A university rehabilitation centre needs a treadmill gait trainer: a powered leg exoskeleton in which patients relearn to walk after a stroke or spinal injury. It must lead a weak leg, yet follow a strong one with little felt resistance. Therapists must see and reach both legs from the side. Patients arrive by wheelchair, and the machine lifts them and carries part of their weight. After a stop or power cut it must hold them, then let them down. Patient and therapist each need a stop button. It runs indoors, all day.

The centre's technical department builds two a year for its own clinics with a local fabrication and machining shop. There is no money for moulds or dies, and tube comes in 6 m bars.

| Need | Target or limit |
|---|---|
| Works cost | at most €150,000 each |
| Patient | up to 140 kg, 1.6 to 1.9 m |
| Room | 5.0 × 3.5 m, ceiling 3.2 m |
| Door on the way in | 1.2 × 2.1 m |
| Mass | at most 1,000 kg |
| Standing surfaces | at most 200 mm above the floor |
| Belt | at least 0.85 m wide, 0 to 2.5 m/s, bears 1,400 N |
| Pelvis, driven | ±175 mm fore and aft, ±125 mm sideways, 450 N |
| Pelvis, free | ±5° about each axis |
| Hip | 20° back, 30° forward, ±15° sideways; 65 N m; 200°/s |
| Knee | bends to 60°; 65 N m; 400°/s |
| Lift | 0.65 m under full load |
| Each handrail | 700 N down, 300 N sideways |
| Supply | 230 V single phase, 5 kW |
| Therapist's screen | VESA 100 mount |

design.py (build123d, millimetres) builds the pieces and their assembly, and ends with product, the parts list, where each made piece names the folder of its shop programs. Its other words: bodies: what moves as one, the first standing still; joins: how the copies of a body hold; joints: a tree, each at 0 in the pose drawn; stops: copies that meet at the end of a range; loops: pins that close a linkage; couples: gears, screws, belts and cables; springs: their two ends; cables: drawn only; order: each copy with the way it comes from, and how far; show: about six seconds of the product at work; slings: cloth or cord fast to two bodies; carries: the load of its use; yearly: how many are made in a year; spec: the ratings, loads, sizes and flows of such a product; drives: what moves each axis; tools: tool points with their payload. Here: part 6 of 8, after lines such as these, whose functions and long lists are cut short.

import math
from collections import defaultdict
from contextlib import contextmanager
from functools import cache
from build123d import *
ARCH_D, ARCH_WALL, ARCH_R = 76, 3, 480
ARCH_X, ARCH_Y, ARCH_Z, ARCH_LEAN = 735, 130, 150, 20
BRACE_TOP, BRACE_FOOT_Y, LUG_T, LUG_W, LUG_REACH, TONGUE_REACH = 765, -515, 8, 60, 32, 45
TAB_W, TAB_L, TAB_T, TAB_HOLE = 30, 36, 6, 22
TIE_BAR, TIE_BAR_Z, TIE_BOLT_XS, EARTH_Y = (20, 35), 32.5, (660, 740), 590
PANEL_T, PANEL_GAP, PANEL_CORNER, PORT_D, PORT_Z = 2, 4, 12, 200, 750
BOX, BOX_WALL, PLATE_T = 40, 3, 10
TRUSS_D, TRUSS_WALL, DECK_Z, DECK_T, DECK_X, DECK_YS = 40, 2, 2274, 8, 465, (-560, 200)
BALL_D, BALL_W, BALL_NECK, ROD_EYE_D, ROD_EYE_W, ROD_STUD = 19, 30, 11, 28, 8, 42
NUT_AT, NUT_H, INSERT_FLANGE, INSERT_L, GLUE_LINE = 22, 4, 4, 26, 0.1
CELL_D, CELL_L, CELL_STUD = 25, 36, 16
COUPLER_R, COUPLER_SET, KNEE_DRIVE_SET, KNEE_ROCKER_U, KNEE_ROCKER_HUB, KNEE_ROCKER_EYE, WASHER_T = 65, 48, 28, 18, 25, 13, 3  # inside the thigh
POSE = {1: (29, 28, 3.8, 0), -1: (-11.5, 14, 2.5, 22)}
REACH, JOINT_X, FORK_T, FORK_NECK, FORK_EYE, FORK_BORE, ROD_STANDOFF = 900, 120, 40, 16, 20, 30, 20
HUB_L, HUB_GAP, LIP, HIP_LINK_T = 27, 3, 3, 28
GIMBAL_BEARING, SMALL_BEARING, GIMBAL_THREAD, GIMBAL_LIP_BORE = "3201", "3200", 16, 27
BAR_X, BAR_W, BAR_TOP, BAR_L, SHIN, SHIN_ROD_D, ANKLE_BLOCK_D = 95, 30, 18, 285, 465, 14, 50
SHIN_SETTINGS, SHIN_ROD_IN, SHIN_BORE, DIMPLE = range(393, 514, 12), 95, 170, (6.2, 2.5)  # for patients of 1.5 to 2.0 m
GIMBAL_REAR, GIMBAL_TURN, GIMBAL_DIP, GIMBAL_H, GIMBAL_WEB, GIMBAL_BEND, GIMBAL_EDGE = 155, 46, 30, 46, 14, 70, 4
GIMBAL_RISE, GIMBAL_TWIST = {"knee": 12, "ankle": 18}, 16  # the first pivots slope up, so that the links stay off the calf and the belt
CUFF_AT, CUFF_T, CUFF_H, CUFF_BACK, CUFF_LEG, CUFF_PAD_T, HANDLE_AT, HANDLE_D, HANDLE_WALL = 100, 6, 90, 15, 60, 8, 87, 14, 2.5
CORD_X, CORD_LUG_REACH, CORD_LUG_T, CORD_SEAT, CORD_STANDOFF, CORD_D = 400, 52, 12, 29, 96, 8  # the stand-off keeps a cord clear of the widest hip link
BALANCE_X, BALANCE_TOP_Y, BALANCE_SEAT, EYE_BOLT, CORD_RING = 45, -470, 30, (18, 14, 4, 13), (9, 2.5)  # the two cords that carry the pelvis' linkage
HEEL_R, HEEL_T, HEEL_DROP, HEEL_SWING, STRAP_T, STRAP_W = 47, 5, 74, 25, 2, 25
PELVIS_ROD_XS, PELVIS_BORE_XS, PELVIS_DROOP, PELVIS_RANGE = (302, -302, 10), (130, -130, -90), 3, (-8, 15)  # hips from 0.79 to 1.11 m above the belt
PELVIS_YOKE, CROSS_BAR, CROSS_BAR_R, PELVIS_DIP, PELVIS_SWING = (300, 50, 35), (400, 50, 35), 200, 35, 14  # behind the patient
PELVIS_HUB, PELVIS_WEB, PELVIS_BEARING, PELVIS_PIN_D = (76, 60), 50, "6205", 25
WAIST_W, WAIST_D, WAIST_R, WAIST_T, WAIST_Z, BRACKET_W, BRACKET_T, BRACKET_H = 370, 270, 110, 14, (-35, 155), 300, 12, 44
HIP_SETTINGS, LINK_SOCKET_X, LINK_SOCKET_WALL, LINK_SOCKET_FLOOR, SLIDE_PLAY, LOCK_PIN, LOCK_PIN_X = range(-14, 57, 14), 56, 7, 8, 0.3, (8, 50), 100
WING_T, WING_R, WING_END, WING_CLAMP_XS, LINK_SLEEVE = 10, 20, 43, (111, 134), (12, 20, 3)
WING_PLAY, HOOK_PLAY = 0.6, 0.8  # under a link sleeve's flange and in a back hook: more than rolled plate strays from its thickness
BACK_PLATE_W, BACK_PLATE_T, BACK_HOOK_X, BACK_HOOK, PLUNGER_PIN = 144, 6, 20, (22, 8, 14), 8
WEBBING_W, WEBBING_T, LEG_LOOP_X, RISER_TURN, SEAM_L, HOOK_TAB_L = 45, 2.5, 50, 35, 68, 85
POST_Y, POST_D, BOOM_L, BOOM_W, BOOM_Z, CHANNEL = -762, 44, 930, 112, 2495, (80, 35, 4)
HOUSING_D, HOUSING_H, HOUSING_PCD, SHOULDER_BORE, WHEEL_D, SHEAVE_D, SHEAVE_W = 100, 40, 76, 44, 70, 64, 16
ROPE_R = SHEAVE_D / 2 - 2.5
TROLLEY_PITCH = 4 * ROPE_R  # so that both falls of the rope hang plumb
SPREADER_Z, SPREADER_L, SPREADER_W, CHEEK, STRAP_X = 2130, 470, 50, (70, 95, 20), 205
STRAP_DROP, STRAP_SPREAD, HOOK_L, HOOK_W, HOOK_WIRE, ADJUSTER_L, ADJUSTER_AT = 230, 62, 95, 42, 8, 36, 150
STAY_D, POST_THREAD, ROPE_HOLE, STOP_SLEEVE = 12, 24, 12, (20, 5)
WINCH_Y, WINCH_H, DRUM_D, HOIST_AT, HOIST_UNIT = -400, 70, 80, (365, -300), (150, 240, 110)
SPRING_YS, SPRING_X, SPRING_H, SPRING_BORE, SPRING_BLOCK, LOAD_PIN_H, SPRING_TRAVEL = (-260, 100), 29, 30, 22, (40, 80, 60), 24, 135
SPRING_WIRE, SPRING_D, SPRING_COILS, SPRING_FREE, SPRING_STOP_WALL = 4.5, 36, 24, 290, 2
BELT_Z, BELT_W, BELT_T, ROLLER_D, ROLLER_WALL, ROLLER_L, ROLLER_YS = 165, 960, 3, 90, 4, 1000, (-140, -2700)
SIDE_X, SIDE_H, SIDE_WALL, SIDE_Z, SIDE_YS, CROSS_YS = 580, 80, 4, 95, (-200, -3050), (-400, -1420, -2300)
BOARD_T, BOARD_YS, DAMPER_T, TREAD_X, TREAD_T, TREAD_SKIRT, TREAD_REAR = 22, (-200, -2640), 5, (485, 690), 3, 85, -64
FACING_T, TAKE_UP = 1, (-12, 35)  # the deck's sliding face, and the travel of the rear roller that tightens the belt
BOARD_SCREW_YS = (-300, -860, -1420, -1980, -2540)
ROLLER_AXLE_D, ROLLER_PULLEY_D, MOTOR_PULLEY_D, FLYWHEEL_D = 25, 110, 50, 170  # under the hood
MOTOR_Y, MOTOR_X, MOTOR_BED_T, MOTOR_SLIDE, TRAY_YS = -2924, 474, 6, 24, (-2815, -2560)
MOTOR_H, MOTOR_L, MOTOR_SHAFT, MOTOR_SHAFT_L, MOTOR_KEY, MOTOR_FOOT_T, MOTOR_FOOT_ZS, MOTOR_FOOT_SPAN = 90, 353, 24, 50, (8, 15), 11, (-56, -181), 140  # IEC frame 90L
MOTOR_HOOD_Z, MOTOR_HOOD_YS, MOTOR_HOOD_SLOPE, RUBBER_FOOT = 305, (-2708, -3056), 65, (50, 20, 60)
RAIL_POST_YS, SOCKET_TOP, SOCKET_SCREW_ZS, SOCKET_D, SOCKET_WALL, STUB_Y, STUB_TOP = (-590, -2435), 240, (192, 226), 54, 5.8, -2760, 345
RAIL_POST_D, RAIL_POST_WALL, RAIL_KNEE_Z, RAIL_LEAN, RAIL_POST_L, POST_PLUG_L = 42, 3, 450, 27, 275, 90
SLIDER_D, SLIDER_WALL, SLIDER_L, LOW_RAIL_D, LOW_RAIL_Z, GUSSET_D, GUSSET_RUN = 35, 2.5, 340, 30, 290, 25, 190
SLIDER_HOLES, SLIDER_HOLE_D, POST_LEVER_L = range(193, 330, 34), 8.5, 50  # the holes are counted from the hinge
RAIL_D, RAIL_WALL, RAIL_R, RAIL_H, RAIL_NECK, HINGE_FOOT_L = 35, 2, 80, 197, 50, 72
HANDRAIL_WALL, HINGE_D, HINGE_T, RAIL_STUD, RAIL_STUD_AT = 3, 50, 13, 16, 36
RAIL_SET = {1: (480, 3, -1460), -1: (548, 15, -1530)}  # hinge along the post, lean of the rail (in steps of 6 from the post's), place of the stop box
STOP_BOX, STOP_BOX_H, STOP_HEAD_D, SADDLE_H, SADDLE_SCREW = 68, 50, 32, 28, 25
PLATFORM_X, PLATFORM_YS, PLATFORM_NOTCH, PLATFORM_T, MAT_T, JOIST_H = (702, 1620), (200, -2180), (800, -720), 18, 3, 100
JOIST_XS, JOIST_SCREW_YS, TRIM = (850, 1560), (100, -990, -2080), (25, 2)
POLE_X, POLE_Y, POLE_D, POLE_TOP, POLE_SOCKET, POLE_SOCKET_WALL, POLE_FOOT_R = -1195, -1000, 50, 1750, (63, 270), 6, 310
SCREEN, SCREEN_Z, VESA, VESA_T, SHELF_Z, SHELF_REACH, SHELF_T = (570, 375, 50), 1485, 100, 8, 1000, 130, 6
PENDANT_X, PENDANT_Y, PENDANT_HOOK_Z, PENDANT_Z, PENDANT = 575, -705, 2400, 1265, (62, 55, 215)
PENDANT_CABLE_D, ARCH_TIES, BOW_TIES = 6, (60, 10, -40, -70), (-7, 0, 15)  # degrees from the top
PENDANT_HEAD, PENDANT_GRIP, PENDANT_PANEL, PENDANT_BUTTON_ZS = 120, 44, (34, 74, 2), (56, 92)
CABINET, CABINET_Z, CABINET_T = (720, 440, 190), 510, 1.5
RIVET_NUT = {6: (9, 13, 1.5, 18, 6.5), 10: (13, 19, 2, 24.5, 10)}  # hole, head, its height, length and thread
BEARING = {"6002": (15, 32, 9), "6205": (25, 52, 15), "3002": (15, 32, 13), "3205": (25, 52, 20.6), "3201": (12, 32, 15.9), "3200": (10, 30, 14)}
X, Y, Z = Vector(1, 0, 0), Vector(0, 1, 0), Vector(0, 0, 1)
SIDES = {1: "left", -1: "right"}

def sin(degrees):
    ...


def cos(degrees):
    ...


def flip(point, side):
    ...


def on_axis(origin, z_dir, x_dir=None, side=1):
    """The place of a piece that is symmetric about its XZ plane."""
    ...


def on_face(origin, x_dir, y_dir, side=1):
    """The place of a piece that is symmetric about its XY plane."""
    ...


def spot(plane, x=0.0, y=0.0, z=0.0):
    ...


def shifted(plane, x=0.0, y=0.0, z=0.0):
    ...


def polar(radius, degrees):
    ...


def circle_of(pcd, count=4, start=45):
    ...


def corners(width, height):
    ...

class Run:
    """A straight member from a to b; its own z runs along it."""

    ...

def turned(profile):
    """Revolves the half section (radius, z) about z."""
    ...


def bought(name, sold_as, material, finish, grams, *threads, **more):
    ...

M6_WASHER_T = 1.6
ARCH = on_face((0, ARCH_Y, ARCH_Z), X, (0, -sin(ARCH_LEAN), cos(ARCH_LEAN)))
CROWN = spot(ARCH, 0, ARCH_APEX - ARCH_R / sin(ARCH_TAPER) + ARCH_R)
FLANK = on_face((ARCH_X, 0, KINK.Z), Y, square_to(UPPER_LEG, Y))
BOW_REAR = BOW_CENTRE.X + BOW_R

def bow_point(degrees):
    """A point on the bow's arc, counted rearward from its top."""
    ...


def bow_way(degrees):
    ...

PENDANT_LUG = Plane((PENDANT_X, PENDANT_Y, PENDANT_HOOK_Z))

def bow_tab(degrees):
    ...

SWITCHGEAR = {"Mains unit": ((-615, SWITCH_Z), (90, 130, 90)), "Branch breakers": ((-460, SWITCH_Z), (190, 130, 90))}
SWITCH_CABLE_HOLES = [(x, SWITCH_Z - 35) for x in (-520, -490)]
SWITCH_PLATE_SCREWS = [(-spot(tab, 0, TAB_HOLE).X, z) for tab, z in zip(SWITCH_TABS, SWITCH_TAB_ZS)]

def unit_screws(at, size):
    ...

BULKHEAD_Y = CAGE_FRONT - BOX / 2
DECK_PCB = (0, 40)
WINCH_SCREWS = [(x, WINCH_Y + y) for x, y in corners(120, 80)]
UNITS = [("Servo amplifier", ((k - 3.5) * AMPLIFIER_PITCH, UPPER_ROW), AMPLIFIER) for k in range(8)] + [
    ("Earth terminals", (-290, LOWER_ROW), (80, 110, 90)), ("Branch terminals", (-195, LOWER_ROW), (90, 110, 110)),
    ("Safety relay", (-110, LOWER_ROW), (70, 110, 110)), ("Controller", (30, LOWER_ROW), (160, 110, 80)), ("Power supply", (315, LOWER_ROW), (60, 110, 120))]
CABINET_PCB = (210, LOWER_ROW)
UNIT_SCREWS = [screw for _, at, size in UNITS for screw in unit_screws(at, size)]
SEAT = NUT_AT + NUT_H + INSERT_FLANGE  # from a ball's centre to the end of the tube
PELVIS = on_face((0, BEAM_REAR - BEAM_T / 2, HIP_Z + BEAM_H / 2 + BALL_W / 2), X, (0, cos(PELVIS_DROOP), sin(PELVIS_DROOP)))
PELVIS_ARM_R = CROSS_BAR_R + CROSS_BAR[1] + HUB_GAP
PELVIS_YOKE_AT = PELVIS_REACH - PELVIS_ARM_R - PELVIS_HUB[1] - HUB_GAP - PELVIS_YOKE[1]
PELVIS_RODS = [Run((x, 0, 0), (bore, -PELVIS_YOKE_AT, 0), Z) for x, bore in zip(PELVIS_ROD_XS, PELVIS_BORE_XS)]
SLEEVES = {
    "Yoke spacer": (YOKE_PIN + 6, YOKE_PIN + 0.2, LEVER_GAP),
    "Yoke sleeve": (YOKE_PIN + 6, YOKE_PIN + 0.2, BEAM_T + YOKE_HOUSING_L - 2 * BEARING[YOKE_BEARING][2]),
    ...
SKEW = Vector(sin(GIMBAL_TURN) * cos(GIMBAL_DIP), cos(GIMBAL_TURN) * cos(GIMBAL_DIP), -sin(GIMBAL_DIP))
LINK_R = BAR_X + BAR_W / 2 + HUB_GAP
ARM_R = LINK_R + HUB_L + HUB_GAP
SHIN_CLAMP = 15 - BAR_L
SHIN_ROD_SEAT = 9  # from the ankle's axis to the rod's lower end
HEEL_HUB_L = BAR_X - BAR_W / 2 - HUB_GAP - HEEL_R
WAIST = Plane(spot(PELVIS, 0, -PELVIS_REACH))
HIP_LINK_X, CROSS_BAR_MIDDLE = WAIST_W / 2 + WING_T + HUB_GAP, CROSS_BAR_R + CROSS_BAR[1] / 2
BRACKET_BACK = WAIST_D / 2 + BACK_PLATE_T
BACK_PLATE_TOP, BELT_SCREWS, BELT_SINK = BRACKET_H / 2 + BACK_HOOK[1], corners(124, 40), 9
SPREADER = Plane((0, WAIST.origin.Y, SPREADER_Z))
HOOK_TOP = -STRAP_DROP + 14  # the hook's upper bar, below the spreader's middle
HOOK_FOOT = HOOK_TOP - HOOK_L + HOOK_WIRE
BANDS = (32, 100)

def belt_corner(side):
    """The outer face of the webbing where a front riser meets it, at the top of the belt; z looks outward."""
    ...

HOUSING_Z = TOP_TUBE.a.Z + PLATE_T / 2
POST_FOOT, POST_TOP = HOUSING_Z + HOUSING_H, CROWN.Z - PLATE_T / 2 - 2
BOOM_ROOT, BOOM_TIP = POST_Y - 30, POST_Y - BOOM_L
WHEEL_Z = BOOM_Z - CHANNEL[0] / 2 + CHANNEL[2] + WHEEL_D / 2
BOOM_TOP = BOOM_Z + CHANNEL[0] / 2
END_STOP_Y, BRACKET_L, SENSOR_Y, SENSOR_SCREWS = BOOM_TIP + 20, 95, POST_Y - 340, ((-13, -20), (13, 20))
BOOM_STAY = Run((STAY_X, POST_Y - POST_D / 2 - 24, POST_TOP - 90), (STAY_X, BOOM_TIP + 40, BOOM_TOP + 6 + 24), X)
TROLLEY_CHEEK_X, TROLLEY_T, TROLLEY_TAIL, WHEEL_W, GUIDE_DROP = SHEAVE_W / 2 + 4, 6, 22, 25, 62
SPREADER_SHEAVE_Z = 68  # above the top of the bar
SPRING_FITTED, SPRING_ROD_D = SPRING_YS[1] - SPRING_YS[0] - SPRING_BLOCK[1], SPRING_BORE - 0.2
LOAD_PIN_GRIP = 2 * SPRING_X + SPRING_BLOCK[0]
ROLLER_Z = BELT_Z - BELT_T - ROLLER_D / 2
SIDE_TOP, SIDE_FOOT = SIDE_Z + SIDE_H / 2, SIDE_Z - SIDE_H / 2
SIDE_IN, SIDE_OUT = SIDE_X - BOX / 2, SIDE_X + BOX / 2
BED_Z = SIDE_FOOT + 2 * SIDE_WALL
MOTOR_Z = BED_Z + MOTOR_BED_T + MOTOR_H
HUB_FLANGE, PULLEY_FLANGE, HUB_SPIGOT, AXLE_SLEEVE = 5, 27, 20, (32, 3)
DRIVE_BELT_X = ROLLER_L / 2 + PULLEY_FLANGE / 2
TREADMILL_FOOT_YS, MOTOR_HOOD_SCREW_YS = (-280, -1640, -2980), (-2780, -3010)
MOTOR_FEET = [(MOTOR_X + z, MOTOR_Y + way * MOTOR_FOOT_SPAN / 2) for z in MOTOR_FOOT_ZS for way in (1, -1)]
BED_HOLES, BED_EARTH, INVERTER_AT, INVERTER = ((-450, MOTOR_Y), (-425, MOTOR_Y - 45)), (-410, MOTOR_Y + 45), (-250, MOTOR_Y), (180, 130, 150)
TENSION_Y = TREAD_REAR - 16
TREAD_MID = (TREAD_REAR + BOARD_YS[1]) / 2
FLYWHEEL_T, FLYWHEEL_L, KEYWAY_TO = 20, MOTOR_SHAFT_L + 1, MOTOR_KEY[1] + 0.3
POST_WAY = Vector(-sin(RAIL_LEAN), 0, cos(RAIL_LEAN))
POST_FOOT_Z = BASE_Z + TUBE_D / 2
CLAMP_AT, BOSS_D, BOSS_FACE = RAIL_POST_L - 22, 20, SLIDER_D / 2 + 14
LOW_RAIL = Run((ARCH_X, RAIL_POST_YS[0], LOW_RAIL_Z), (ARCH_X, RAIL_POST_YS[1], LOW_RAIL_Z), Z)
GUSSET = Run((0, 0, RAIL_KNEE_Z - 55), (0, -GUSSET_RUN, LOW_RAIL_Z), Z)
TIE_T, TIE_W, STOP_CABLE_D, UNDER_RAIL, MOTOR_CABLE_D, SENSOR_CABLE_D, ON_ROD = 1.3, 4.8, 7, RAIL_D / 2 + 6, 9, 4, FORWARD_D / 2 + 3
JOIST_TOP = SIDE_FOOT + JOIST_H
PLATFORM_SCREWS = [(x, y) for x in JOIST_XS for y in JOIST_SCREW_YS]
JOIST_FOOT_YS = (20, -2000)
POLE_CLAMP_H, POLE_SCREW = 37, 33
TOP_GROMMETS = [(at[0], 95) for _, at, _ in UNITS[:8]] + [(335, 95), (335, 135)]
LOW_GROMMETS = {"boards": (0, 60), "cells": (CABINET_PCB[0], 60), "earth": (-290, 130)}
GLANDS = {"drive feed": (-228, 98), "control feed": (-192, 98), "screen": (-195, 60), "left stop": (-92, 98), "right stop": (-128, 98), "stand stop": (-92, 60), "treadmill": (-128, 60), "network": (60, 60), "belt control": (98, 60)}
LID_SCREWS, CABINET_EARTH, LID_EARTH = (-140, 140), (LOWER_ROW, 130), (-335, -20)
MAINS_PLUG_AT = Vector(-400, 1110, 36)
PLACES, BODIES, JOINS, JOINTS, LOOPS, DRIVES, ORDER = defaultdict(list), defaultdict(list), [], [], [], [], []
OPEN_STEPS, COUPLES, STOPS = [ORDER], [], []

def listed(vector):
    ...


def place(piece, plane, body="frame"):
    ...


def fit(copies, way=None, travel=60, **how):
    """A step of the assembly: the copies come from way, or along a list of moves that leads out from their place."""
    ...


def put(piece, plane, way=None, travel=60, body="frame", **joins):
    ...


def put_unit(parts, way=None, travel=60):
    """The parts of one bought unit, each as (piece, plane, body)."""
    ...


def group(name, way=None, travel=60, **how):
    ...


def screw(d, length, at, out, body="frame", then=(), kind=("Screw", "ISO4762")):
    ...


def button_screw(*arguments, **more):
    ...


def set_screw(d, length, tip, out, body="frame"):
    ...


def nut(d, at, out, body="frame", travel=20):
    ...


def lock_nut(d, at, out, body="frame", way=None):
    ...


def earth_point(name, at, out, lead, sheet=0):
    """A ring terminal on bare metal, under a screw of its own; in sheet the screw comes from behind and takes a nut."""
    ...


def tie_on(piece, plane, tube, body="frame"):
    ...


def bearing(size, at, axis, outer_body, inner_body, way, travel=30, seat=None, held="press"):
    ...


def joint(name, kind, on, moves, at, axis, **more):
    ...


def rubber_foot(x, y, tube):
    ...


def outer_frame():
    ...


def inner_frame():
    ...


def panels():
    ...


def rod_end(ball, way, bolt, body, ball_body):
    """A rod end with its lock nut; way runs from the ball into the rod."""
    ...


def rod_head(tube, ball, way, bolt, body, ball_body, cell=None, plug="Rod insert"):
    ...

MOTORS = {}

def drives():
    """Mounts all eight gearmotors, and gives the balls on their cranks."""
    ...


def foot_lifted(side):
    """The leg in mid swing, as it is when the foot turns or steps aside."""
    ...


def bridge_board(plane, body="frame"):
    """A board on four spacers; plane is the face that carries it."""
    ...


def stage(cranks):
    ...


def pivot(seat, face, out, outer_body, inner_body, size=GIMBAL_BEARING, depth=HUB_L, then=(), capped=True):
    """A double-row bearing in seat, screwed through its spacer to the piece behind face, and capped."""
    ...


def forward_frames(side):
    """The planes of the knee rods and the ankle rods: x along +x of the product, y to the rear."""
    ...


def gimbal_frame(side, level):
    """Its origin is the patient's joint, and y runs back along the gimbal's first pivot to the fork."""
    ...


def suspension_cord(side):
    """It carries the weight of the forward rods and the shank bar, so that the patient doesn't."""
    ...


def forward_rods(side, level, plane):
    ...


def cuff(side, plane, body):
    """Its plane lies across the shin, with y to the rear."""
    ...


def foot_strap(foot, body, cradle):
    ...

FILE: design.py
def patient_leg(side):
    word, out, frames = SIDES[side], X * side, {level: gimbal_frame(side, level) for level in GIMBAL_RISE}
    centres = {level: plane.origin for level, plane in frames.items()}
    up = (centres["knee"] - centres["ankle"]).normalized()
    bar, body = on_face(centres["knee"] + out * BAR_X, up.cross(X), up), f"{word} shank bar"
    for level, plane in forward_frames(side).items():
        forward_rods(side, level, plane)
    arms, lifted = {}, foot_lifted(side) | {f"{word} abduction": 0}
    twist = {"range": [-GIMBAL_TWIST, GIMBAL_TWIST], "holds_by": "load", "after": lifted}
    with group(f"{word} shank bar", [Y * -40, Z * 40, Y * -900]):
        shank_bar = put("Shank bar", bar, body=body)
        put("Leg handle", on_face(spot(bar, 2, -HANDLE_AT), -bar.x_dir, -out), -bar.x_dir, 30, body, glue=[shank_bar])
        cuff(side, Plane(centres["knee"] - up * CUFF_AT, x_dir=X, z_dir=up), body)
        shin_rod = put("Shin rod", on_axis(spot(bar, 0, SHIN_ROD_SEAT - SHIN), up, bar.x_dir), -up, SHIN_ROD_IN + 5, body)
        put("Small clamp lever", on_axis(spot(bar, SHIN_ROD_D / 2 - DIMPLE[1] + 12, SHIN_CLAMP), bar.x_dir, up), bar.x_dir, 15, body)
        put("Ankle block", on_axis(centres["ankle"] + out * (BAR_X - BAR_W / 2), out, up), -up, 30, body, glue=[shin_rod])
        pitch = POSE[side][3]
        foot, heel = Plane(centres["ankle"], x_dir=X, z_dir=(0, -sin(pitch), cos(pitch))), f"{word} heel"
        cradle = put(f"{word.title()} heel cradle", foot, -out, 20, heel)
        pivot(cradle, foot.origin + out * (BAR_X - BAR_W / 2 - HUB_GAP), -out, heel, body, SMALL_BEARING, HEEL_HUB_L)
        foot_strap(foot, heel, cradle)
        joint(heel, "hinge", body, heel, foot.origin, X, range=[-HEEL_SWING, HEEL_SWING], holds_by="load", after=lifted)
        for level, plane in frames.items():
            turn, centre = -1 if level == "knee" else 1, centres[level]
            gimbal = Plane(centre, x_dir=X * turn, z_dir=plane.z_dir * turn)
            skew = spot(gimbal, *flip(SKEW, side * turn)) - centre
            arm_body, link_body = f"{word} {level} arm", f"{word} {level} link"
            gimbal_link = put("Gimbal link", on_face(centre, out, skew), out, 40, link_body)
            pivot(gimbal_link, centre + out * LINK_R, out, link_body, body, capped=level == "knee")
            if level == "ankle":
                put("Ankle cover", on_axis(centre + out * (LINK_R + HUB_L), out, skew), out, 40, link_body, glue=[gimbal_link])
            arms[level] = put("Gimbal arm", on_face(centre, plane.y_dir, skew), skew, 40, arm_body)
            pivot(arms[level], centre + skew * ARM_R, skew, arm_body, link_body)
            joint(arm_body, "hinge", f"{word} {level} rods", arm_body, centre + plane.y_dir * GIMBAL_REAR, plane.y_dir, **(twist if level == "knee" else {}))
            joint(link_body, "hinge", arm_body, link_body, centre + skew * ARM_R, skew)
    for level, plane in frames.items():
        pivot(arms[level], centres[level] + plane.y_dir * (GIMBAL_REAR + HUB_L), -plane.y_dir, f"{word} {level} arm", f"{word} {level} rods", then=[out * -JOINT_X, Z * 300, Y * -1200])
    joint(body, "hinge", f"{word} knee link", body, centres["knee"] + out * LINK_R, X)
    for row in (0, BEARING[GIMBAL_BEARING][2]):  # the two rows of the ankle's bearing
        LOOPS.append({"between": [f"{word} ankle link", body], "at": listed(centres["ankle"] + out * (LINK_R + LIP + row)), "axis": listed(X)})
    suspension_cord(side)


RISERS = {"Left riser-1": "Hook tab-2", "Left riser-2": "Hook tab-3", "Right riser-1": "Hook tab-4", "Right riser-2": "Hook tab-1"}


def pin_end(at, out, body):
    put("Shaft washer", on_axis(at, out), out, 10, body)
    screw(8, 20, at + out * WASHER_T, out, body)


# Two long cords from the deck carry the pelvis' linkage, so that it stays at hip height without a patient and doesn't hang on one.
BALANCE_EYES = on_axis((BALANCE_X, BALANCE_TOP_Y, DECK_Z), -Z, X), shifted(PELVIS, BALANCE_X, -PELVIS_YOKE_AT - BALANCE_SEAT, PELVIS_YOKE[2] / 2)
BALANCE = Run(*(spot(eye, z=EYE_BOLT[0] + 0.5) for eye in BALANCE_EYES), X)
BALANCE_HOOKED = EYE_BOLT[1] - EYE_BOLT[2] - CORD_RING[1] - 0.02  # from the middle of an eye to that of the wire that hangs in it


@bought("Balance cord", "shock cord 8 mm, 0.82 m when free, 57 N at 30% of stretch, with a ring hook at each end, one of them clamped on to set its length", "rubber", "black rubber", 70)
def make_balance_cord():
    (ring, wire), length = CORD_RING, BALANCE.length - 2 * BALANCE_HOOKED
    end = [(0, 2 * ring), (3, 2 * ring), (6.5, 2 * ring + 8), (6.5, 2 * ring + 36), (CORD_D / 2, 2 * ring + 40)]
    with BuildPart() as stretched:
        turned(end + [(r, length - z) for r, z in reversed(end)])
        with Locations(*(Plane((0, 0, z), z_dir=Y) for z in (ring, length - ring))):
            Torus(ring, wire)
    return stretched.part


def balance_cord(side):
    for eye, body, way in zip(BALANCE_EYES, ("frame", "pelvis rods"), ([Z * -450, Y * -600], [BALANCE_EYES[1].z_dir * 150, Y * -600])):
        put("Eye bolt", on_axis(eye.origin, eye.z_dir, X, side), way, body=body)
    top, foot = flip(BALANCE.a + BALANCE.way * BALANCE_HOOKED, side), flip(BALANCE.b - BALANCE.way * BALANCE_HOOKED, side)
    copy = place("Balance cord", on_axis(top, BALANCE.way, X))
    fit([copy], in_place="opened")
    SPRINGS.append({"copy": copy, "from": ["frame", listed(top)], "to": ["pelvis rods", listed(foot)]})


def pelvis_gimbal():
    rods, arm_body, bar_body, centre = "pelvis rods", "pelvis arm", "pelvis cross bar", WAIST.origin
    back, skew = PELVIS.y_dir, PELVIS.y_dir.rotate(Axis.X, -PELVIS_DIP)
    inner, outer, width = PELVIS_ARM_R, PELVIS_ARM_R + PELVIS_HUB[1], BEARING[PELVIS_BEARING][2]
    with group(rods, Z, 40):
        yoke = put("Pelvis yoke", shifted(PELVIS, 0, -PELVIS_YOKE_AT), body=rods)
        put("Pelvis pin", on_axis(centre + back * (inner + 0.5), back), -back, 55, rods, press=[yoke])
        pin_end(spot(PELVIS, 0, -PELVIS_YOKE_AT), back, rods)
        for run, piece in zip(PELVIS_RODS, ("Pelvis rod tube", "Pelvis rod tube", "Pelvis diagonal tube")):
            ball, way = spot(PELVIS, *run.a), (spot(PELVIS, *run.b) - spot(PELVIS, *run.a)).normalized()
            tube = put(piece, on_axis(ball + way * (SEAT + CELL_L), way), -way, 40, rods, glue=[yoke])
            rod_head(tube, ball, way, Z, rods, "stage", "Load cell")
    for run in PELVIS_RODS:
        screw(8, 45, spot(PELVIS, *run.a) + Z * BALL_W / 2, Z, "stage")
    put("Pelvis spacer", on_axis(centre + back * outer, back), -back, 70, rods)
    with group(arm_body, -back, 70):
        arm = put("Pelvis arm", on_face(centre, X, back), body=arm_body)
        for axis, body in ((back, rods), (skew, bar_body)):
            bearing(PELVIS_BEARING, centre + axis * inner, axis, arm_body, body, -axis, 20, arm, "glue")
            put("Pelvis sleeve", on_axis(centre + axis * (inner + width), axis), axis, 50, body)
            bearing(PELVIS_BEARING, centre + axis * outer, -axis, arm_body, body, axis, 20, arm, "glue")
    pin_end(centre + back * inner, -back, rods)
    with group(bar_body, -skew, 70):
        bar = put("Pelvis cross bar", on_face(centre + skew * CROSS_BAR_R, X, skew), body=bar_body)
        put("Pelvis pin", on_axis(centre + skew * (CROSS_BAR_R + 0.5), skew), skew, 55, bar_body, press=[bar])
        pin_end(centre + skew * CROSS_BAR_R, -skew, bar_body)
        put("Pelvis spacer", on_axis(centre + skew * inner, -skew), skew, 70, bar_body)
    pin_end(centre + skew * outer, skew, bar_body)
    with group("pelvis bracket", -Y, 400):
        rear = on_axis(spot(WAIST, 0, BRACKET_BACK + BRACKET_T + WING_T), Y, X)
        put("Pelvis bracket", shifted(rear, z=-WING_T - BRACKET_T / 2), body="harness")
        for side in SIDES:
            put("Bracket wing", on_axis(rear.origin, -Y, X * side), X * side, 120, "harness")
            clamp, guide = (shifted(rear, side * x) for x in WING_CLAMP_XS)
            put("Link sleeve", shifted(guide, z=WING_PLAY), Y, 20, "harness")
            screw(8, 25, spot(guide, z=WING_PLAY + LINK_SLEEVE[2]), Y, "harness")
            put("Axle washer", clamp, Y, 10, "harness")
            put("Wing lever", on_axis(spot(clamp, z=WASHER_T), Y, Z), Y, 30, "harness")
    for side in SIDES:
        plane = on_axis(centre + X * HIP_LINK_X, X, skew, side)
        hip_link, up = put("Hip link", plane, plane.z_dir, 170, bar_body), X.cross(skew)
        put("Lock pin", on_axis(spot(plane, CROSS_BAR_MIDDLE, 0, LOCK_PIN_X - HIP_LINK_X) - up * (LOCK_PIN[1] / 2 - 0.2), -up), -up, 65, bar_body, snap=[hip_link])
        pivot(hip_link, plane.origin, plane.z_dir, bar_body, "harness", SMALL_BEARING, HIP_LINK_T)
    for side in SIDES:
        balance_cord(side)
    joint(rods, "hinge", "stage", rods, PELVIS.origin, X, range=list(PELVIS_RANGE), holds_by="load")
    STOPS.append({"joint": rods, "at": PELVIS_RANGE[1], "between": ["Pelvis rod tube-1", "Pelvis rest-1"]})
    # The two together let the pelvis turn 8 deg about the upright.
    joint("pelvis roll", "hinge", rods, arm_body, centre + back * (inner + outer) / 2, back, range=[-PELVIS_SWING, PELVIS_SWING], holds_by="load")
    joint("pelvis turn", "hinge", arm_body, bar_body, centre + skew * (inner + outer) / 2, skew, range=[-PELVIS_SWING, PELVIS_SWING], holds_by="load")
    joint("pelvis tilt", "hinge", bar_body, "harness", centre, X, range=[-10, 10], holds_by="load")

def harness():
    with group("harness", [Z * (BRACKET_H + 1), Y * -400]):
        parts = [("Harness belt", WAIST), ("Harness webbing", WAIST)]
        parts += [("Harness buckle", on_axis(spot(WAIST, 0, -WAIST_D / 2 - WEBBING_T, z + WEBBING_W / 2), -Y, X)) for z in BANDS]
        for side, word in SIDES.items():
            for half in (Plane(WAIST.origin, x_dir=way) for way in (X, -X)):
                parts += [(f"{word.title()} riser", half), ("Belt tab", Plane(half.location * belt_corner(side).location))]
        hanging, slant = [], Run((0, -(SPREADER_W + WEBBING_T) / 2, (SPREADER_W + WEBBING_T) / 2), (0, -STRAP_SPREAD, 60 - STRAP_DROP), X)
        for x in (STRAP_X, -STRAP_X):
            hanging += [("Spreader strap", shifted(SPREADER, x)), ("Strap strut", on_axis(spot(SPREADER, x, WEBBING_T / 2 - STRAP_SPREAD, 50 - STRAP_DROP), Y))]
            hanging.append(("Strap adjuster", on_axis(spot(SPREADER, x) + slant.a + slant.way * ADJUSTER_AT, slant.way, X)))
            hanging += [(piece, shifted(SPREADER, x, y, z)) for y in (STRAP_SPREAD, -STRAP_SPREAD) for piece, z in (("Harness hook", HOOK_TOP), ("Hook tab", HOOK_FOOT))]
        put_unit([(*part, "harness") for part in parts] + [(*part, "spreader") for part in hanging])
        for k, (copy, tab) in enumerate(RISERS.items()):
            JOINS.extend([[copy, f"Belt tab-{k + 1}", "sew"], [copy, tab, "sew"]])
        spreader()
        with group("back plate", Y, 40):
            plate = put("Back plate", on_face(spot(WAIST, 0, BRACKET_BACK - BACK_PLATE_T / 2), X, Z), body="harness")
            for side in SIDES:
                put("Back hook", on_face(spot(WAIST, side * BACK_HOOK_X, BRACKET_BACK), Y, Z), Y, 20, "harness", weld=[plate])
        for x, z in BELT_SCREWS:
            eyelet = on_axis(spot(WAIST, x, WAIST_D / 2 - WAIST_T + BELT_SINK, z), -Y)
            put("Large washer", eyelet, -Y, 20, "harness")
            button_screw(6, 12, spot(eyelet, z=M6_WASHER_T), -Y, "harness")
    put_unit([(piece, on_axis(spot(WAIST, 0, BRACKET_BACK + BRACKET_T), Y), "harness") for piece in ("Plunger", "Plunger knob")], [Y * 20, Z * 300])


# ---------------------------------------------------------------- weight support

TROLLEY = Plane((0, WAIST.origin.Y, WHEEL_Z))
# The spreader hangs in a bight of the rope, which halves its travel. From where it stands the winch takes in 280 mm of lift: 113 that the springs give under 140 kg,
# 114 for a patient of 2.0 m, and 40 to raise him off the belt. The controller takes the springs' travel from the load pin, and stops the spreader 5 mm under the rope guide.
LIFT_TURNS, LIFT_RATIO = [-800, 1700], math.radians(DRUM_D / 4)
WINCH_AT, HOIST_PLANE = Plane((0, WINCH_Y, DECK_Z + DECK_T)), Plane((*HOIST_AT, DECK_Z + DECK_T))
CARRIAGE = Plane((0, SPRING_YS[1] - SPRING_BLOCK[1] / 2, DECK_Z + DECK_T + SPRING_H))
SPRING_SHEAVE, SPRINGS = spot(CARRIAGE, z=LOAD_PIN_H), []


def boom():
    """The post turns in a ball bearing on the top tube and in a bronze bush under the crown, 372 apart: the pair takes the boom's moment as two radial forces."""
    put("Pivot bush", on_axis((0, POST_Y, CROWN.Z - PLATE_T / 2), -Z), -Z, 20, press=["Upper pivot lug-1"])
    with group("boom", [X * 120, Z * -150, Y * -1000]):
        post = put("Boom post", Plane((0, POST_Y, POST_FOOT)), body="boom")
        brackets = [put("Boom bracket", Plane((0, POST_Y, BOOM_Z + way * (CHANNEL[0] / 2 + 3))), Z, 400, "boom", weld=[post]) for way in (-1, 1)]
        channels = [put("Boom channel", Plane((side * BOOM_W / 2, BOOM_ROOT, BOOM_Z), x_dir=Z * side, z_dir=-Y), X * side, 60, "boom", weld=brackets) for side in SIDES]
        bridges = [put("Boom bridge", Plane((0, y, BOOM_TOP + 3)), Z, 20, "boom", weld=channels) for y in (BOOM_STAY.b.Y, SENSOR_Y)]
        put("Stay lug", on_face((0, BOOM_STAY.b.Y, BOOM_TOP + 6), Y, Z), Z, 20, "boom", weld=bridges[:1])
        put("Stay lug", on_face((0, POST_Y - POST_D / 2, BOOM_STAY.a.Z), Z, -Y), -Y, 20, "boom", weld=[post])
        put("Rope fairlead", on_axis((0, POST_Y + POST_D / 2, WHEEL_Z + ROPE_R), Y), Y, 60, "boom", glue=[post])
        put("Boom sensor", Plane((0, SENSOR_Y, BOOM_TOP + 6)), Z, 20, "boom")
        for x, y in SENSOR_SCREWS:
            screw(5, 14, (x, SENSOR_Y + y, BOOM_TOP), -Z, "boom")
        with group("boom stay", X, 40):
            put("Boom stay", shifted(BOOM_STAY.plane, z=NUT_AT + NUT_H), body="boom")
            for ball, way in ((BOOM_STAY.a, BOOM_STAY.way), (BOOM_STAY.b, -BOOM_STAY.way)):
                rod_end(ball, way, X, "boom", "boom")
        for ball in (BOOM_STAY.a, BOOM_STAY.b):
            screw(8, 40, ball + X * BALL_W / 2, X, "boom")
        with group("boom pivot", -Z, 30):  # it is pressed onto the post by the inner ring, with a sleeve through the housing's bore
            housing = put("Pivot housing", Plane((0, POST_Y, HOUSING_Z)))
            _, inner = bearing("6205", (0, POST_Y, POST_FOOT), -Z, "frame", "boom", Z, seat=housing)
        JOINS.append([inner, post, "press"])
    for x, y in circle_of(HOUSING_PCD, 3, -90):
        screw(8, 20, (x, POST_Y + y, HOUSING_Z - PLATE_T), -Z)
    put("Pivot screw", Plane((0, POST_Y, POST_TOP)), Z, 40, "boom")
    joint("boom", "hinge", "frame", "boom", (0, POST_Y, POST_FOOT), Z, range=[-28, 28], holds_by="load")
    with group("trolley", -Y, 800):
        cheek = lambda side: put("Trolley cheek", on_face(spot(TROLLEY, side * TROLLEY_CHEEK_X), Y, Z), X * side, 20, "trolley")
        cheek(-1)
        axles = [spot(TROLLEY, 0, way * TROLLEY_PITCH / 2) for way in (1, -1)]
        for at in axles:
            put("Sheave", on_axis(at, X), X, 20, "trolley")
        put("Rope guide", shifted(TROLLEY, z=-GUIDE_DROP), X, 20, "trolley")
        cheek(1)
        face = TROLLEY_CHEEK_X + TROLLEY_T / 2
        for at in axles:
            for way in (X, -X):
                put("Trolley wheel", on_axis(at + way * face, way), way, 20, "trolley")
            screw(10, 90, at + X * (face + WHEEL_W), X, "trolley")
            nut(10, at - X * (face + WHEEL_W), -X, "trolley")
        screw(5, 35, spot(TROLLEY, face, 0, -GUIDE_DROP), X, "trolley")
        nut(5, spot(TROLLEY, -face, 0, -GUIDE_DROP), -X, "trolley")
    end_stop = Vector(0, END_STOP_Y, BOOM_Z)
    put("Stop sleeve", on_axis(end_stop, X), -Y, 40, "boom")
    screw(8, 120, end_stop + X * BOOM_W / 2, X, "boom")
    nut(8, end_stop - X * BOOM_W / 2, -X, "boom")
    travel = END_STOP_Y + STOP_SLEEVE[0] / 2 + (WHEEL_D + TROLLEY_PITCH) / 2 - TROLLEY.origin.Y, POST_Y - BRACKET_L - TROLLEY_TAIL - TROLLEY.origin.Y
    joint("trolley", "slide", "boom", "trolley", TROLLEY.origin, Y, range=[round(end, 1) for end in travel], holds_by="load")


def spring_unit():
    body = "spring carriage"
    with group("spring unit", Z, 80):
        put("Spring block", shifted(CARRIAGE, -SPRING_X), body=body)
        put("Sheave", on_axis(SPRING_SHEAVE, X), X, 20, body)
        put("Spring block", shifted(CARRIAGE, SPRING_X), X, 20, body)
        put("Load pin", on_axis(SPRING_SHEAVE + X * LOAD_PIN_GRIP / 2, X), X, LOAD_PIN_GRIP + 20, body)
        lock_nut(10, SPRING_SHEAVE - X * LOAD_PIN_GRIP / 2, -X, body)
        seats = [Vector(side * SPRING_X, SPRING_YS[0], CARRIAGE.origin.Z) for side in SIDES]
        for at in seats:
            guide = put("Spring rod", on_axis(at, Y), -Y, 100)
            put("Spring stop", on_axis(at, Y), -Y, 160, glue=[guide])
            spring = put("Unloading spring", on_axis(at, Y), -Y, SPRING_FREE)
            SPRINGS.append({"copy": spring, "from": ["frame", listed(at)], "to": [body, listed(at + Y * SPRING_FITTED)]})
    for at in seats:
        screw(8, 25, at - Y * PLATE_T, -Y)
        screw(8, 25, at + Y * (SPRING_YS[1] - SPRING_YS[0] + PLATE_T), Y)
    joint("unloading", "slide", "frame", body, CARRIAGE.origin, Y, range=[-SPRING_TRAVEL, 0], holds_by="load")
    STOPS.append({"joint": "unloading", "at": -SPRING_TRAVEL, "between": ["Spring block-1", "Spring stop-2"]})


def winch():
    parts = put_unit([("Winch", WINCH_AT, "frame"), ("Winch drum", on_axis(spot(WINCH_AT, z=WINCH_H), X), "drum")], Z, 60)
    for x, y in WINCH_SCREWS:
        screw(8, 20, (x, y, DECK_Z), -Z)
    joint("winch", "hinge", "frame", "drum", spot(WINCH_AT, z=WINCH_H), X, range=LIFT_TURNS)  # down to a patient whose wheelchair stands on the belt, under the trolley
    DRIVES.append({"joint": "winch", "by": parts, "rated": round(2.4 * 20 * 0.94), "peak": 60, "speed": 900, "brake": True})
    COUPLES.append({"follows": "lift", "drive": "winch", "ratio": round(LIFT_RATIO, 3), "drum": parts[1]})
    put("Hoist controller", HOIST_PLANE, Z, 60)
    for x, y in unit_screws((0, 0), HOIST_UNIT):
        screw(5, 10, spot(HOIST_PLANE, x, y, 3), Z)


SPREADER_SHEAVE = spot(SPREADER, z=SPREADER_W / 2 + SPREADER_SHEAVE_Z)


def spreader():
    body = "spreader"
    joint("lift", "cord", "trolley", body, spot(TROLLEY, 0, TROLLEY_PITCH / 2 - ROPE_R), -Z)
    with group("spreader", [Z * -112, X * 700]):
        bar = put("Spreader bar", on_axis(spot(SPREADER, -SPREADER_L / 2), X, Z), body=body)
        for side in SIDES:
            put("Spreader cheek", on_face(spot(SPREADER, SHEAVE_W / 2 + 1, 0, SPREADER_W / 2), X, Z, side), Z, 20, body, weld=[bar])
            put("Spreader plug", on_axis(spot(SPREADER, side * SPREADER_L / 2), X * side, Z), X * side, 20, body, press=[bar])
        put("Sheave", on_axis(SPREADER_SHEAVE, X), Z, 80, body)
        screw(10, 65, SPREADER_SHEAVE + X * (SHEAVE_W / 2 + 17), X, body)
        lock_nut(10, SPREADER_SHEAVE - X * (SHEAVE_W / 2 + 17), -X, body)
        keepers = [shifted(SPREADER, side * STRAP_X, 0, SPREADER_W / 2) for side in SIDES]
        for seat in keepers:
            put("Small rivet nut", seat, Z, 20, body, crimp=[bar])
    for seat in keepers:  # they keep the straps from sliding off
        for k, washer in enumerate(("Plain washer", "Large washer")):
            put(washer, shifted(seat, z=RIVET_NUT[6][2] + k * M6_WASHER_T), Z, 10, body)
        button_screw(6, 25, spot(seat, z=RIVET_NUT[6][2] + 2 * M6_WASHER_T), Z, body)


# ---------------------------------------------------------------- treadmill

def roller(name, y, ends):
    """A roller on its fixed axle; ends gives the hub and its flange for each side."""
    centre, hubs, rings = Vector(0, y, ROLLER_Z), {}, []
    with group(name, Z, 100):
        tube = put("Roller tube", on_axis(centre, X), body=name)
        for side, (piece, flange) in ends.items():
            out = X * side
            hubs[side] = put(piece, on_axis(centre + out * ROLLER_L / 2, out), out, 30, name, weld=[tube])
            rings.append(bearing("6205", centre + out * (ROLLER_L / 2 + flange), -out, name, "frame", out, 30, hubs[side])[1])
    joint(name, "hinge", "frame", name, centre, X)
    return tube, hubs, rings


def treadmill():
    with group("treadmill", -Y, 3200):
        rails = {1: put("Treadmill rail", on_axis((SIDE_X, SIDE_YS[0], SIDE_Z), -Y, Z))}
        bed = put("Motor bed", Plane((0, 0, BED_Z + MOTOR_BED_T / 2)), -X, 20, weld=[rails[1]])
        rails[-1] = put("Treadmill rail", on_axis((-SIDE_X, SIDE_YS[0], SIDE_Z), -Y, Z), -X, 20, weld=[bed])
        put("Roller tray", Plane((0, 0, SIDE_FOOT - PANEL_T / 2)), -Z, 20, weld=rails.values())
        put("Roller guard", on_face((0, TRAY_YS[1] + PANEL_T / 2, 0), X, Z), Y, 20, weld=rails.values())
        for y in CROSS_YS:
            cross_tube = put("Treadmill cross tube", on_axis((-SIDE_OUT, y, SIDE_FOOT - BOX / 2), X, Z), -Z, 20, weld=rails.values())
            for side in SIDES:
                put("Plug 40", on_axis((SIDE_OUT, y, SIDE_FOOT - BOX / 2), X, Z, side), X * side, 20, press=[cross_tube])
        for side in SIDES:
            bracket = put("Roller bracket", on_face((side * (SIDE_IN - LUG_T / 2), ROLLER_YS[0], ROLLER_Z), Y, Z), X * -side, 20, weld=[rails[side]])
            put("Tension lug", on_face((side * SIDE_X, TENSION_Y - LUG_T / 2, ROLLER_Z), X, Z), X * side, 20, weld=[bracket])
            for y in TREADMILL_FOOT_YS:
                rubber_foot(side * SIDE_X, y, rails[side])
            for y in BOARD_SCREW_YS:
                put("Small rivet nut", Plane((side * SIDE_X, y, SIDE_TOP)), Z, 20, crimp=[rails[side]])
        plain = "Roller hub", HUB_FLANGE
        rear_tube, _, rear_rings = roller("rear roller", ROLLER_YS[0], {1: plain, -1: plain})
        front_tube, hubs, front_rings = roller("belt", ROLLER_YS[1], {1: ("Roller pulley", PULLEY_FLANGE), -1: plain})
        sleeves = [("Rear axle sleeve", 0, side, HUB_FLANGE) for side in SIDES] + [("Pulley sleeve", 1, 1, PULLEY_FLANGE), ("Front axle sleeve", 1, -1, HUB_FLANGE)]
        for piece, end, side, flange in sleeves:
            put(piece, on_axis((side * (ROLLER_L / 2 + flange), ROLLER_YS[end], ROLLER_Z), X * side), Z, 60)
        for y, cross, rings in zip(ROLLER_YS, (Y, Z), (rear_rings, front_rings)):
            put("Roller axle", on_axis((0, y, ROLLER_Z), X, cross), X, 2 * SIDE_OUT + 10, press=rings)  # a push fit, held by the sleeves
        for side in SIDES:
            screw(10, 80, (side * SIDE_X, TENSION_Y, ROLLER_Z), Y)
            screw(10, 30, (side * SIDE_X, ROLLER_YS[1], SIDE_TOP), Z)
            put("Deck damper", Plane((side * SIDE_X, 0, SIDE_TOP + DAMPER_T / 2)), Z, 20)
        deck = put("Running deck", Plane((0, 0, SIDE_TOP + DAMPER_T + (BOARD_T - FACING_T) / 2)), Z, 60)
        put("Deck facing", Plane((0, 0, SIDE_TOP + DAMPER_T + BOARD_T - FACING_T / 2)), Z, 60, glue=[deck])
        belt = place("Running belt", on_face((0, 0, ROLLER_Z), Y, Z))
        fit([belt], in_place="wound")  # the belt is endless: deck and rollers are slid into it before the axles go in
        for side, word in SIDES.items():
            put("Deck damper", Plane((side * SIDE_X, 0, TREAD_Z - DAMPER_T / 2)), Z, 20)
            for y in BOARD_SCREW_YS:  # the screws draw the tread onto these, and the deck floats between its dampers
                put("Deck sleeve", on_axis((side * SIDE_X, y, TREAD_Z), -Z), Z, 40)
            put(f"{word.title()} tread", Plane((0, TREAD_MID, TREAD_Z)), Z, 120)
            for y in BOARD_SCREW_YS:
                button_screw(6, 55, (side * SIDE_X, y, TREAD_Z + TREAD_T), Z)
        motor = on_face((MOTOR_X, MOTOR_Y, MOTOR_Z), Y, Z)
        with group("belt motor", Z, 200):
            case_and_shaft = put_unit([("Belt motor", motor, "frame"), ("Belt motor shaft", motor, "belt motor")])
            wheel = put("Flywheel", motor, X, 70, "belt motor")
            put("Shaft washer", shifted(motor, z=FLYWHEEL_L), X, 10, "belt motor")  # the key drives; this only keeps the wheel on
            screw(8, 20, spot(motor, z=FLYWHEEL_L + SLEEVES["Shaft washer"][2]), X, "belt motor")
        for x, y in MOTOR_FEET:
            put("Motor bolt", on_axis((x, y, BED_Z), -Z, X), -Z, 35)
            lock_nut(8, (x, y, BED_Z + MOTOR_BED_T + MOTOR_FOOT_T), Z, way=[Z * 14, Y * math.copysign(30, y - MOTOR_Y), Z * 200])
        drive_belt = place("Drive belt", on_face((DRIVE_BELT_X, 0, 0), Y, Z))
        fit([drive_belt], in_place="wound")  # endless too: it is slipped over the roller with the axle drawn back
        for x, y in BED_HOLES:
            put("Bed grommet", Plane((x, y, BED_Z)), Z, 15, snap=[bed])
        earth_point("treadmill", Vector(*BED_EARTH, BED_Z + MOTOR_BED_T), Z, X)
        put("Inverter", INVERTER_PLANE, Z, 60)
        for x, y in unit_screws((0, 0), INVERTER):
            screw(5, 10, spot(INVERTER_PLANE, x, y, 3), Z)
        put("Motor hood", Plane((0, 0, MOTOR_HOOD_Z)), Z, 300)
        for side in SIDES:
            for y in MOTOR_HOOD_SCREW_YS:
                button_screw(4, 8, (side * (SIDE_OUT + PANEL_T), y, SIDE_Z), X * side)
    face = RAIL_POST_YS[1] - LUG_T / 2
    put("Tie bar", Plane((0, face - TIE_BAR[0] / 2, TIE_BAR_Z)), -X, 2 * ARCH_X + 100)
    for x in (side * x for x in TIE_BOLT_XS for side in SIDES):
        screw(10, 40, (x, face - TIE_BAR[0], TIE_BAR_Z), -Y)
        lock_nut(10, (x, face + LUG_T, TIE_BAR_Z), Y)
    joint("belt motor", "hinge", "frame", "belt motor", motor.origin, X)
    COUPLES.append({"follows": "belt motor", "drive": "belt", "between": [wheel, hubs[1]], "belt": drive_belt})
    COUPLES.append({"follows": "rear roller", "drive": "belt", "between": [rear_tube, front_tube], "belt": belt})
    ratio = ROLLER_PULLEY_D / MOTOR_PULLEY_D
    DRIVES.append({"joint": "belt", "by": case_and_shaft, "rated": round(14 * ratio * 0.95), "peak": round(21 * ratio * 0.95), "speed": round(1500 * 6 / ratio)})


TREAD_Z = SIDE_TOP + 2 * DAMPER_T + BOARD_T
INVERTER_PLANE = Plane((*INVERTER_AT, BED_Z + MOTOR_BED_T))


# ---------------------------------------------------------------- handrails, platform, stand and cabinet

STOP_BOXES = []


def stop_box(plane, body="frame"):
    STOP_BOXES.append(plane)
    put_unit([(piece, plane, body) for piece in ("Stop box", "Stop lid", "Stop button")], Z, 20)


def rail_points(side):
    """The two pivots that a handrail stands on, and the way it leans."""
    height, lean, _ = RAIL_SET[side]
    return [flip(Vector(ARCH_X, y, RAIL_KNEE_Z) + POST_WAY * height, side) for y in RAIL_POST_YS], Vector(-side * sin(lean), 0, cos(lean))


def handrail(side):
    word, post_way = SIDES[side], flip(POST_WAY, side)
    knees = [Vector(side * ARCH_X, y, RAIL_KNEE_Z) for y in RAIL_POST_YS]
    with group(f"{word} rail frame", Z, 120):
        low_rail = put("Low rail", LOW_RAIL.place(side))
        for knee, outward in zip(knees, (1, -1)):
            post = put("Rail post", on_axis(knee, Z, X * side), Y * outward, 40, weld=[low_rail])
            put("Post plug", on_axis((knee.X, knee.Y, POST_FOOT_Z), Z, X), -Z, POST_PLUG_L, weld=[post])
            way = Vector(0, outward * GUSSET.way.Y, GUSSET.way.Z)
            put("Rail gusset", on_axis((knee.X, knee.Y, GUSSET.a.Z), way, Z), (0, -outward, 1), 40, weld=[post, low_rail])
            put("Clamp boss", on_axis(knee + post_way * CLAMP_AT, Y, post_way), Y, 20, weld=[post])
    with group(f"{word} stub", Z, 120):
        foot = on_axis((side * ARCH_X, STUB_Y, POST_FOOT_Z), Z, X * side)
        stub = put("Front stub", foot)
        put("Post plug", foot, -Z, POST_PLUG_L, weld=[stub])
        put("Plug 42", Plane((side * ARCH_X, STUB_Y, STUB_TOP)), Z, 20, press=[stub])
    for y in (*RAIL_POST_YS, STUB_Y):  # they lie above the platform; with them out, the left rail frame lifts away, and a wheelchair rolls from the platform onto the belt
        for z in SOCKET_SCREW_ZS:
            screw(10, 35, (side * (ARCH_X + SOCKET_D / 2), y, z), X * side)
    pivots, up = rail_points(side)
    with group(f"{word} handrail", post_way, 260):
        rail = put("Handrail", on_face((pivots[0] + pivots[1]) / 2, Y, up))
        for at, outward, end in zip(pivots, (Y, -Y), ("rear", "front")):
            with group(f"{word} {end} rail hinge", -up, 20):  # the hinge is screwed tight into its end, and turned true before this is welded
                put("Rail end", on_axis(at, up), weld=[rail])
                foot = on_axis(at, post_way, outward)
                foot_copy, _ = put_unit([("Hinge foot", foot, "frame"), ("Hinge head", on_axis(at, up, outward), "frame")], -up, 30)
                put("Clamp lever", on_axis(spot(foot, HINGE_T), outward, -post_way), outward, 30)
            put("Rail slider", on_axis(at, post_way, Y), -post_way, 50, glue=[foot_copy])
        seat = Plane(Vector(pivots[0].X, RAIL_SET[side][2], pivots[0].Z) + up * RAIL_H)
        for way in (Z, -Z):
            put("Rail saddle", on_axis(seat.origin, way, X), way, 30)
        stop_box(shifted(seat, z=SADDLE_H))
        for x in (-SADDLE_SCREW, SADDLE_SCREW):
            screw(5, 65, spot(seat, x, 0, -SADDLE_H), -Z)
        for k in (1, 2, 3):
            tie_on("Rail tie", on_axis(seat.origin - Y * 240 * k, Y, -up), rail)
    far_wall = math.sqrt((SLIDER_D / 2 - SLIDER_WALL) ** 2 - 3.2 ** 2)  # where the rim of the stud's tip meets it
    for knee in knees:
        put("Post lever", on_axis(knee + post_way * CLAMP_AT + Y * (POST_LEVER_L - far_wall), Y, -post_way), Y, POST_LEVER_L + 5)


def platform():
    with group("platform", X, 200):
        joists = [put("Platform joist", on_axis((JOIST_XS[0], PLATFORM_YS[0] - 20, JOIST_TOP - JOIST_H / 2), -Y, Z))]
        crosses = [put("Platform cross tube", on_axis((JOIST_XS[0] + BOX / 2, y - 60, JOIST_TOP - BOX / 2), X, Z), X, 20, weld=joists) for y in JOIST_SCREW_YS]
        joists.append(put("Platform joist", on_axis((JOIST_XS[1], PLATFORM_YS[0] - 20, JOIST_TOP - JOIST_H / 2), -Y, Z), X, 20, weld=crosses))
        for x, joist in zip(JOIST_XS, joists):
            for y in JOIST_FOOT_YS:
                rubber_foot(x, y, joist)
        board = put("Platform board", Plane((0, 0, JOIST_TOP + PLATFORM_T / 2)), Z, 20)
        for x, y in PLATFORM_SCREWS:
            button_screw(4, 25, (x, y, JOIST_TOP + PLATFORM_T), Z)
        mat = put("Platform mat", Plane((0, 0, JOIST_TOP + PLATFORM_T + MAT_T / 2)), Z, 20, glue=[board])
        top = JOIST_TOP + PLATFORM_T + MAT_T + TRIM[1]
        put("Long trim", on_face((PLATFORM_X[0] - TRIM[1], PLATFORM_YS[1], top), X, -Z), Z, 40, glue=[mat])
        put("Front trim", on_face((PLATFORM_X[0] + TRIM[0], PLATFORM_YS[1] - TRIM[1], top), -Z, Y), Z, 40, glue=[mat])


SCREEN_PLANE = on_axis((POLE_X, POLE_Y - POLE_CLAMP_H - VESA_T, SCREEN_Z), -Y, X)


def screen_stand():
    at = lambda z: Vector(POLE_X, POLE_Y, z)
    with group("screen stand", -X, 200):
        foot = put("Stand foot", Plane(at(7.5)))
        socket = put("Stand socket", on_axis(at(15), Z, Y), Z, 20, weld=[foot])
        for degrees in (45, 135, 225, 315):
            way = Vector(polar(1, degrees))
            put("Stand rib", on_face(at(15) + way * POLE_SOCKET[0] / 2, way, Z), way + Z, 20, weld=[foot, socket])
        pole = put("Screen pole", Plane(at(15)), Z, POLE_SOCKET[1])
        set_screw(6, 8, at(POLE_SOCKET[1] - 25) + Y * POLE_D / 2, Y)
        put("Plug 50", Plane(at(POLE_TOP)), Z, 20, press=[pole])
        for z in (SCREEN_Z, SHELF_Z):
            for way in (-Y, Y):
                put("Pole clamp", on_axis(at(z), way, X), way, 30)
        with group("screen", -Y, 40):
            put_unit([(piece, SCREEN_PLANE, "frame") for piece in ("Screen", "Screen glass")])
            put("Screen plate", shifted(SCREEN_PLANE, z=-VESA_T / 2), Y, 20)
            for x, y in corners(VESA, VESA):
                screw(4, 14, spot(SCREEN_PLANE, x, y, -VESA_T), Y)
        shelf = on_axis(at(SHELF_Z + 8) - Y * POLE_CLAMP_H, -Y, X)
        put("Stop shelf", shelf, -Y, 20)
        for z in (SCREEN_Z, SHELF_Z):
            for x in (-POLE_SCREW, POLE_SCREW):
                screw(5, 80, at(z) + X * x + Y * POLE_CLAMP_H, Y)
        seat = Plane(spot(shelf, -SHELF_REACH, 25 + SHELF_T, STOP_BOX / 2 + 8 + SHELF_T), x_dir=-X)
        stop_box(seat)
        for x in (-SADDLE_SCREW, SADDLE_SCREW):
            screw(5, 16, spot(seat, x, 0, -SHELF_T), -Z)


def over_arch(degrees):
    """Across the arch's crown, with x outward."""
    out = ARCH.y_dir * cos(degrees) + X * sin(degrees)
    return on_axis(CROWN + (out - ARCH.y_dir) * ARCH_R, ARCH.z_dir.cross(out), out)


def under_bow(degrees):
    """Across the right bow, with x toward the inside of the housing."""
    return on_axis(bow_point(degrees), bow_way(degrees), bow_tab(degrees).y_dir - FLANK.z_dir, -1)


def pendant():
    for degrees in ARCH_TIES:
        tie_on("Arch tie", over_arch(degrees), "Arch-1")
    for degrees in BOW_TIES:
        tie_on("Bow tie", under_bow(degrees), "Right bow-1")
    hook, case = shifted(PENDANT_LUG, z=-TAB_T / 2), Plane((PENDANT_X, PENDANT_Y, PENDANT_Z))
    buttons = [("Pendant button", on_axis(spot(case, 0, PENDANT_PANEL[2] - PENDANT[1] / 2, -z), -Y), "frame") for z in PENDANT_BUTTON_ZS]
    put_unit([("Pendant cable", hook, "frame"), ("Pendant", case, "frame"), *buttons], -Z, 20)
    nut(8, spot(hook, z=TAB_T), Z)


CABINET_PLANE = on_axis((0, BULKHEAD_Y, CABINET_Z), Y, -X)


def in_cabinet(x, z, depth=0.0):
    return spot(CABINET_PLANE, -x, z, CABINET_T + depth)


def cabinet():
    width, height, depth = CABINET
    with group("cabinet", [Y * 100, Z * 40, Y * 500]):
        tray = put("Cabinet", CABINET_PLANE)
        for grommets, way in ((TOP_GROMMETS, 1), (LOW_GROMMETS.values(), -1)):
            for x, along in grommets:
                put("Grommet", on_axis(in_cabinet(x, way * height / 2, along), Z * way), Z * way, 10, snap=[tray])
        for x, along in GLANDS.values():
            put("Gland", on_axis(in_cabinet(x, -height / 2 - CABINET_T, along), -Z), -Z, 15)
            put("Gland nut", on_axis(in_cabinet(x, -height / 2, along), Z), Z, 15)
        earth_point("cabinet", in_cabinet(-width / 2, *CABINET_EARTH), X, Z, CABINET_T)
    for name, at, size in UNITS:
        put(name, on_axis(in_cabinet(*at), Y, -X), Y, 600)
        for point in unit_screws(at, size):
            screw(5, 14, in_cabinet(*point, 3), Y)
    bridge_board(on_axis(in_cabinet(*CABINET_PCB), Y, -X))
    with group("cabinet lid", Y, 400):
        put("Cabinet lid", on_axis(in_cabinet(0, 0, depth + 2 * CABINET_T), -Y, X))
        earth_point("lid", in_cabinet(*LID_EARTH, depth + CABINET_T), -Y, -Z, CABINET_T)
    for side in SIDES:
        for z in LID_SCREWS:
            put("Lid screw", on_axis(in_cabinet(side * (width / 2 + 2 * CABINET_T + 0.2), z, depth - 10), X * side), X * side, 12)


def on_switch_plate(x, z, depth=0.0):
    return Vector(x, BOW_REAR - TAB_T / 2 + depth, z)


def switchgear():
    put("Switch plate", on_face((0, BOW_REAR - TAB_T, 0), X, Z), [Y * -10, X * 60, Y * 200])
    for x, z in SWITCH_PLATE_SCREWS:
        screw(6, 12, on_switch_plate(x, z, -TAB_T), -Y)
    for x, z in SWITCH_CABLE_HOLES:
        put("Bed grommet", on_axis(on_switch_plate(x, z), -Y), -Y, 15, snap=["Switch plate-1"])
    for (name, (at, size)), front in zip(SWITCHGEAR.items(), ("Mains switch", "Breaker flap")):
        put_unit([(piece, on_axis(on_switch_plate(*at), Y, -X), "frame") for piece in (name, front)], Y, 60)
        for point in unit_screws(at, size):
            screw(5, 10, on_switch_plate(*point, 3), Y)
    put("Mains plug", on_axis(MAINS_PLUG_AT, X), Y, 100)


outer_frame()
inner_frame()
spring_unit()
winch()
bridge_board(on_axis((*DECK_PCB, DECK_Z), -Z, X))
cabinet()
stage(drives())
switchgear()
panels()
boom()
treadmill()
for leg_side in SIDES:
    patient_leg(leg_side)
pelvis_gimbal()
harness()
platform()

for rail_side in SIDES:
    handrail(rail_side)
screen_stand()
pendant()

# 750 W at 3000 rpm is 2.4 N m, and a gearbox passes 94% of it; the amplifiers keep the peak to what the linkage bears.
# A knee's crank and rocker pass on 0.79 of the torque in mid stride, which sets its speed, and 0.64 at its ends, which is what is rated. Its rocker turns with the hip too. For long shins its servo runs at up to 3600 rpm, 1.2 times the rated speed.
for word in SIDES.values():
    for axis, lever, speed, more in (("abduction", 1, 360, {}), ("hip", 1, 360, {}), ("knee", 0.64, round(1.2 * 360 / 0.79), {"with": f"{word} hip"})):
        DRIVES.append({"joint": f"{word} {axis}", "by": MOTORS[f"{word} {axis} crank"][1], "rated": round(2.4 * 50 * 0.94 * lever), "peak": round(120 * lever), "speed": speed, **more})
for axis in ("pelvis fore-aft", "pelvis sideways"):
    DRIVES.append({"joint": axis, "by": MOTORS[axis][1], "rated": round(2.4 * 80 * 0.94), "peak": 290, "speed": 225})


# ---------------------------------------------------------------- cables, ropes and cords

CABLES = []
MOTOR_CABLE, SENSOR_CABLE, STOP_CABLE, MAINS_CABLE = (MOTOR_CABLE_D, "#d9702a rubber"), (SENSOR_CABLE_D, "black rubber"), (STOP_CABLE_D, "#a7abb0 plastic"), (12, "black rubber")
BUS_CABLE, FEED_CABLE, WIRE, EARTH_WIRE = (6, "#3f9a52 plastic"), (MOTOR_CABLE_D, "#3a3b3e rubber"), (4, "#2f5fb0 plastic"), (4, "#9bc21b plastic")
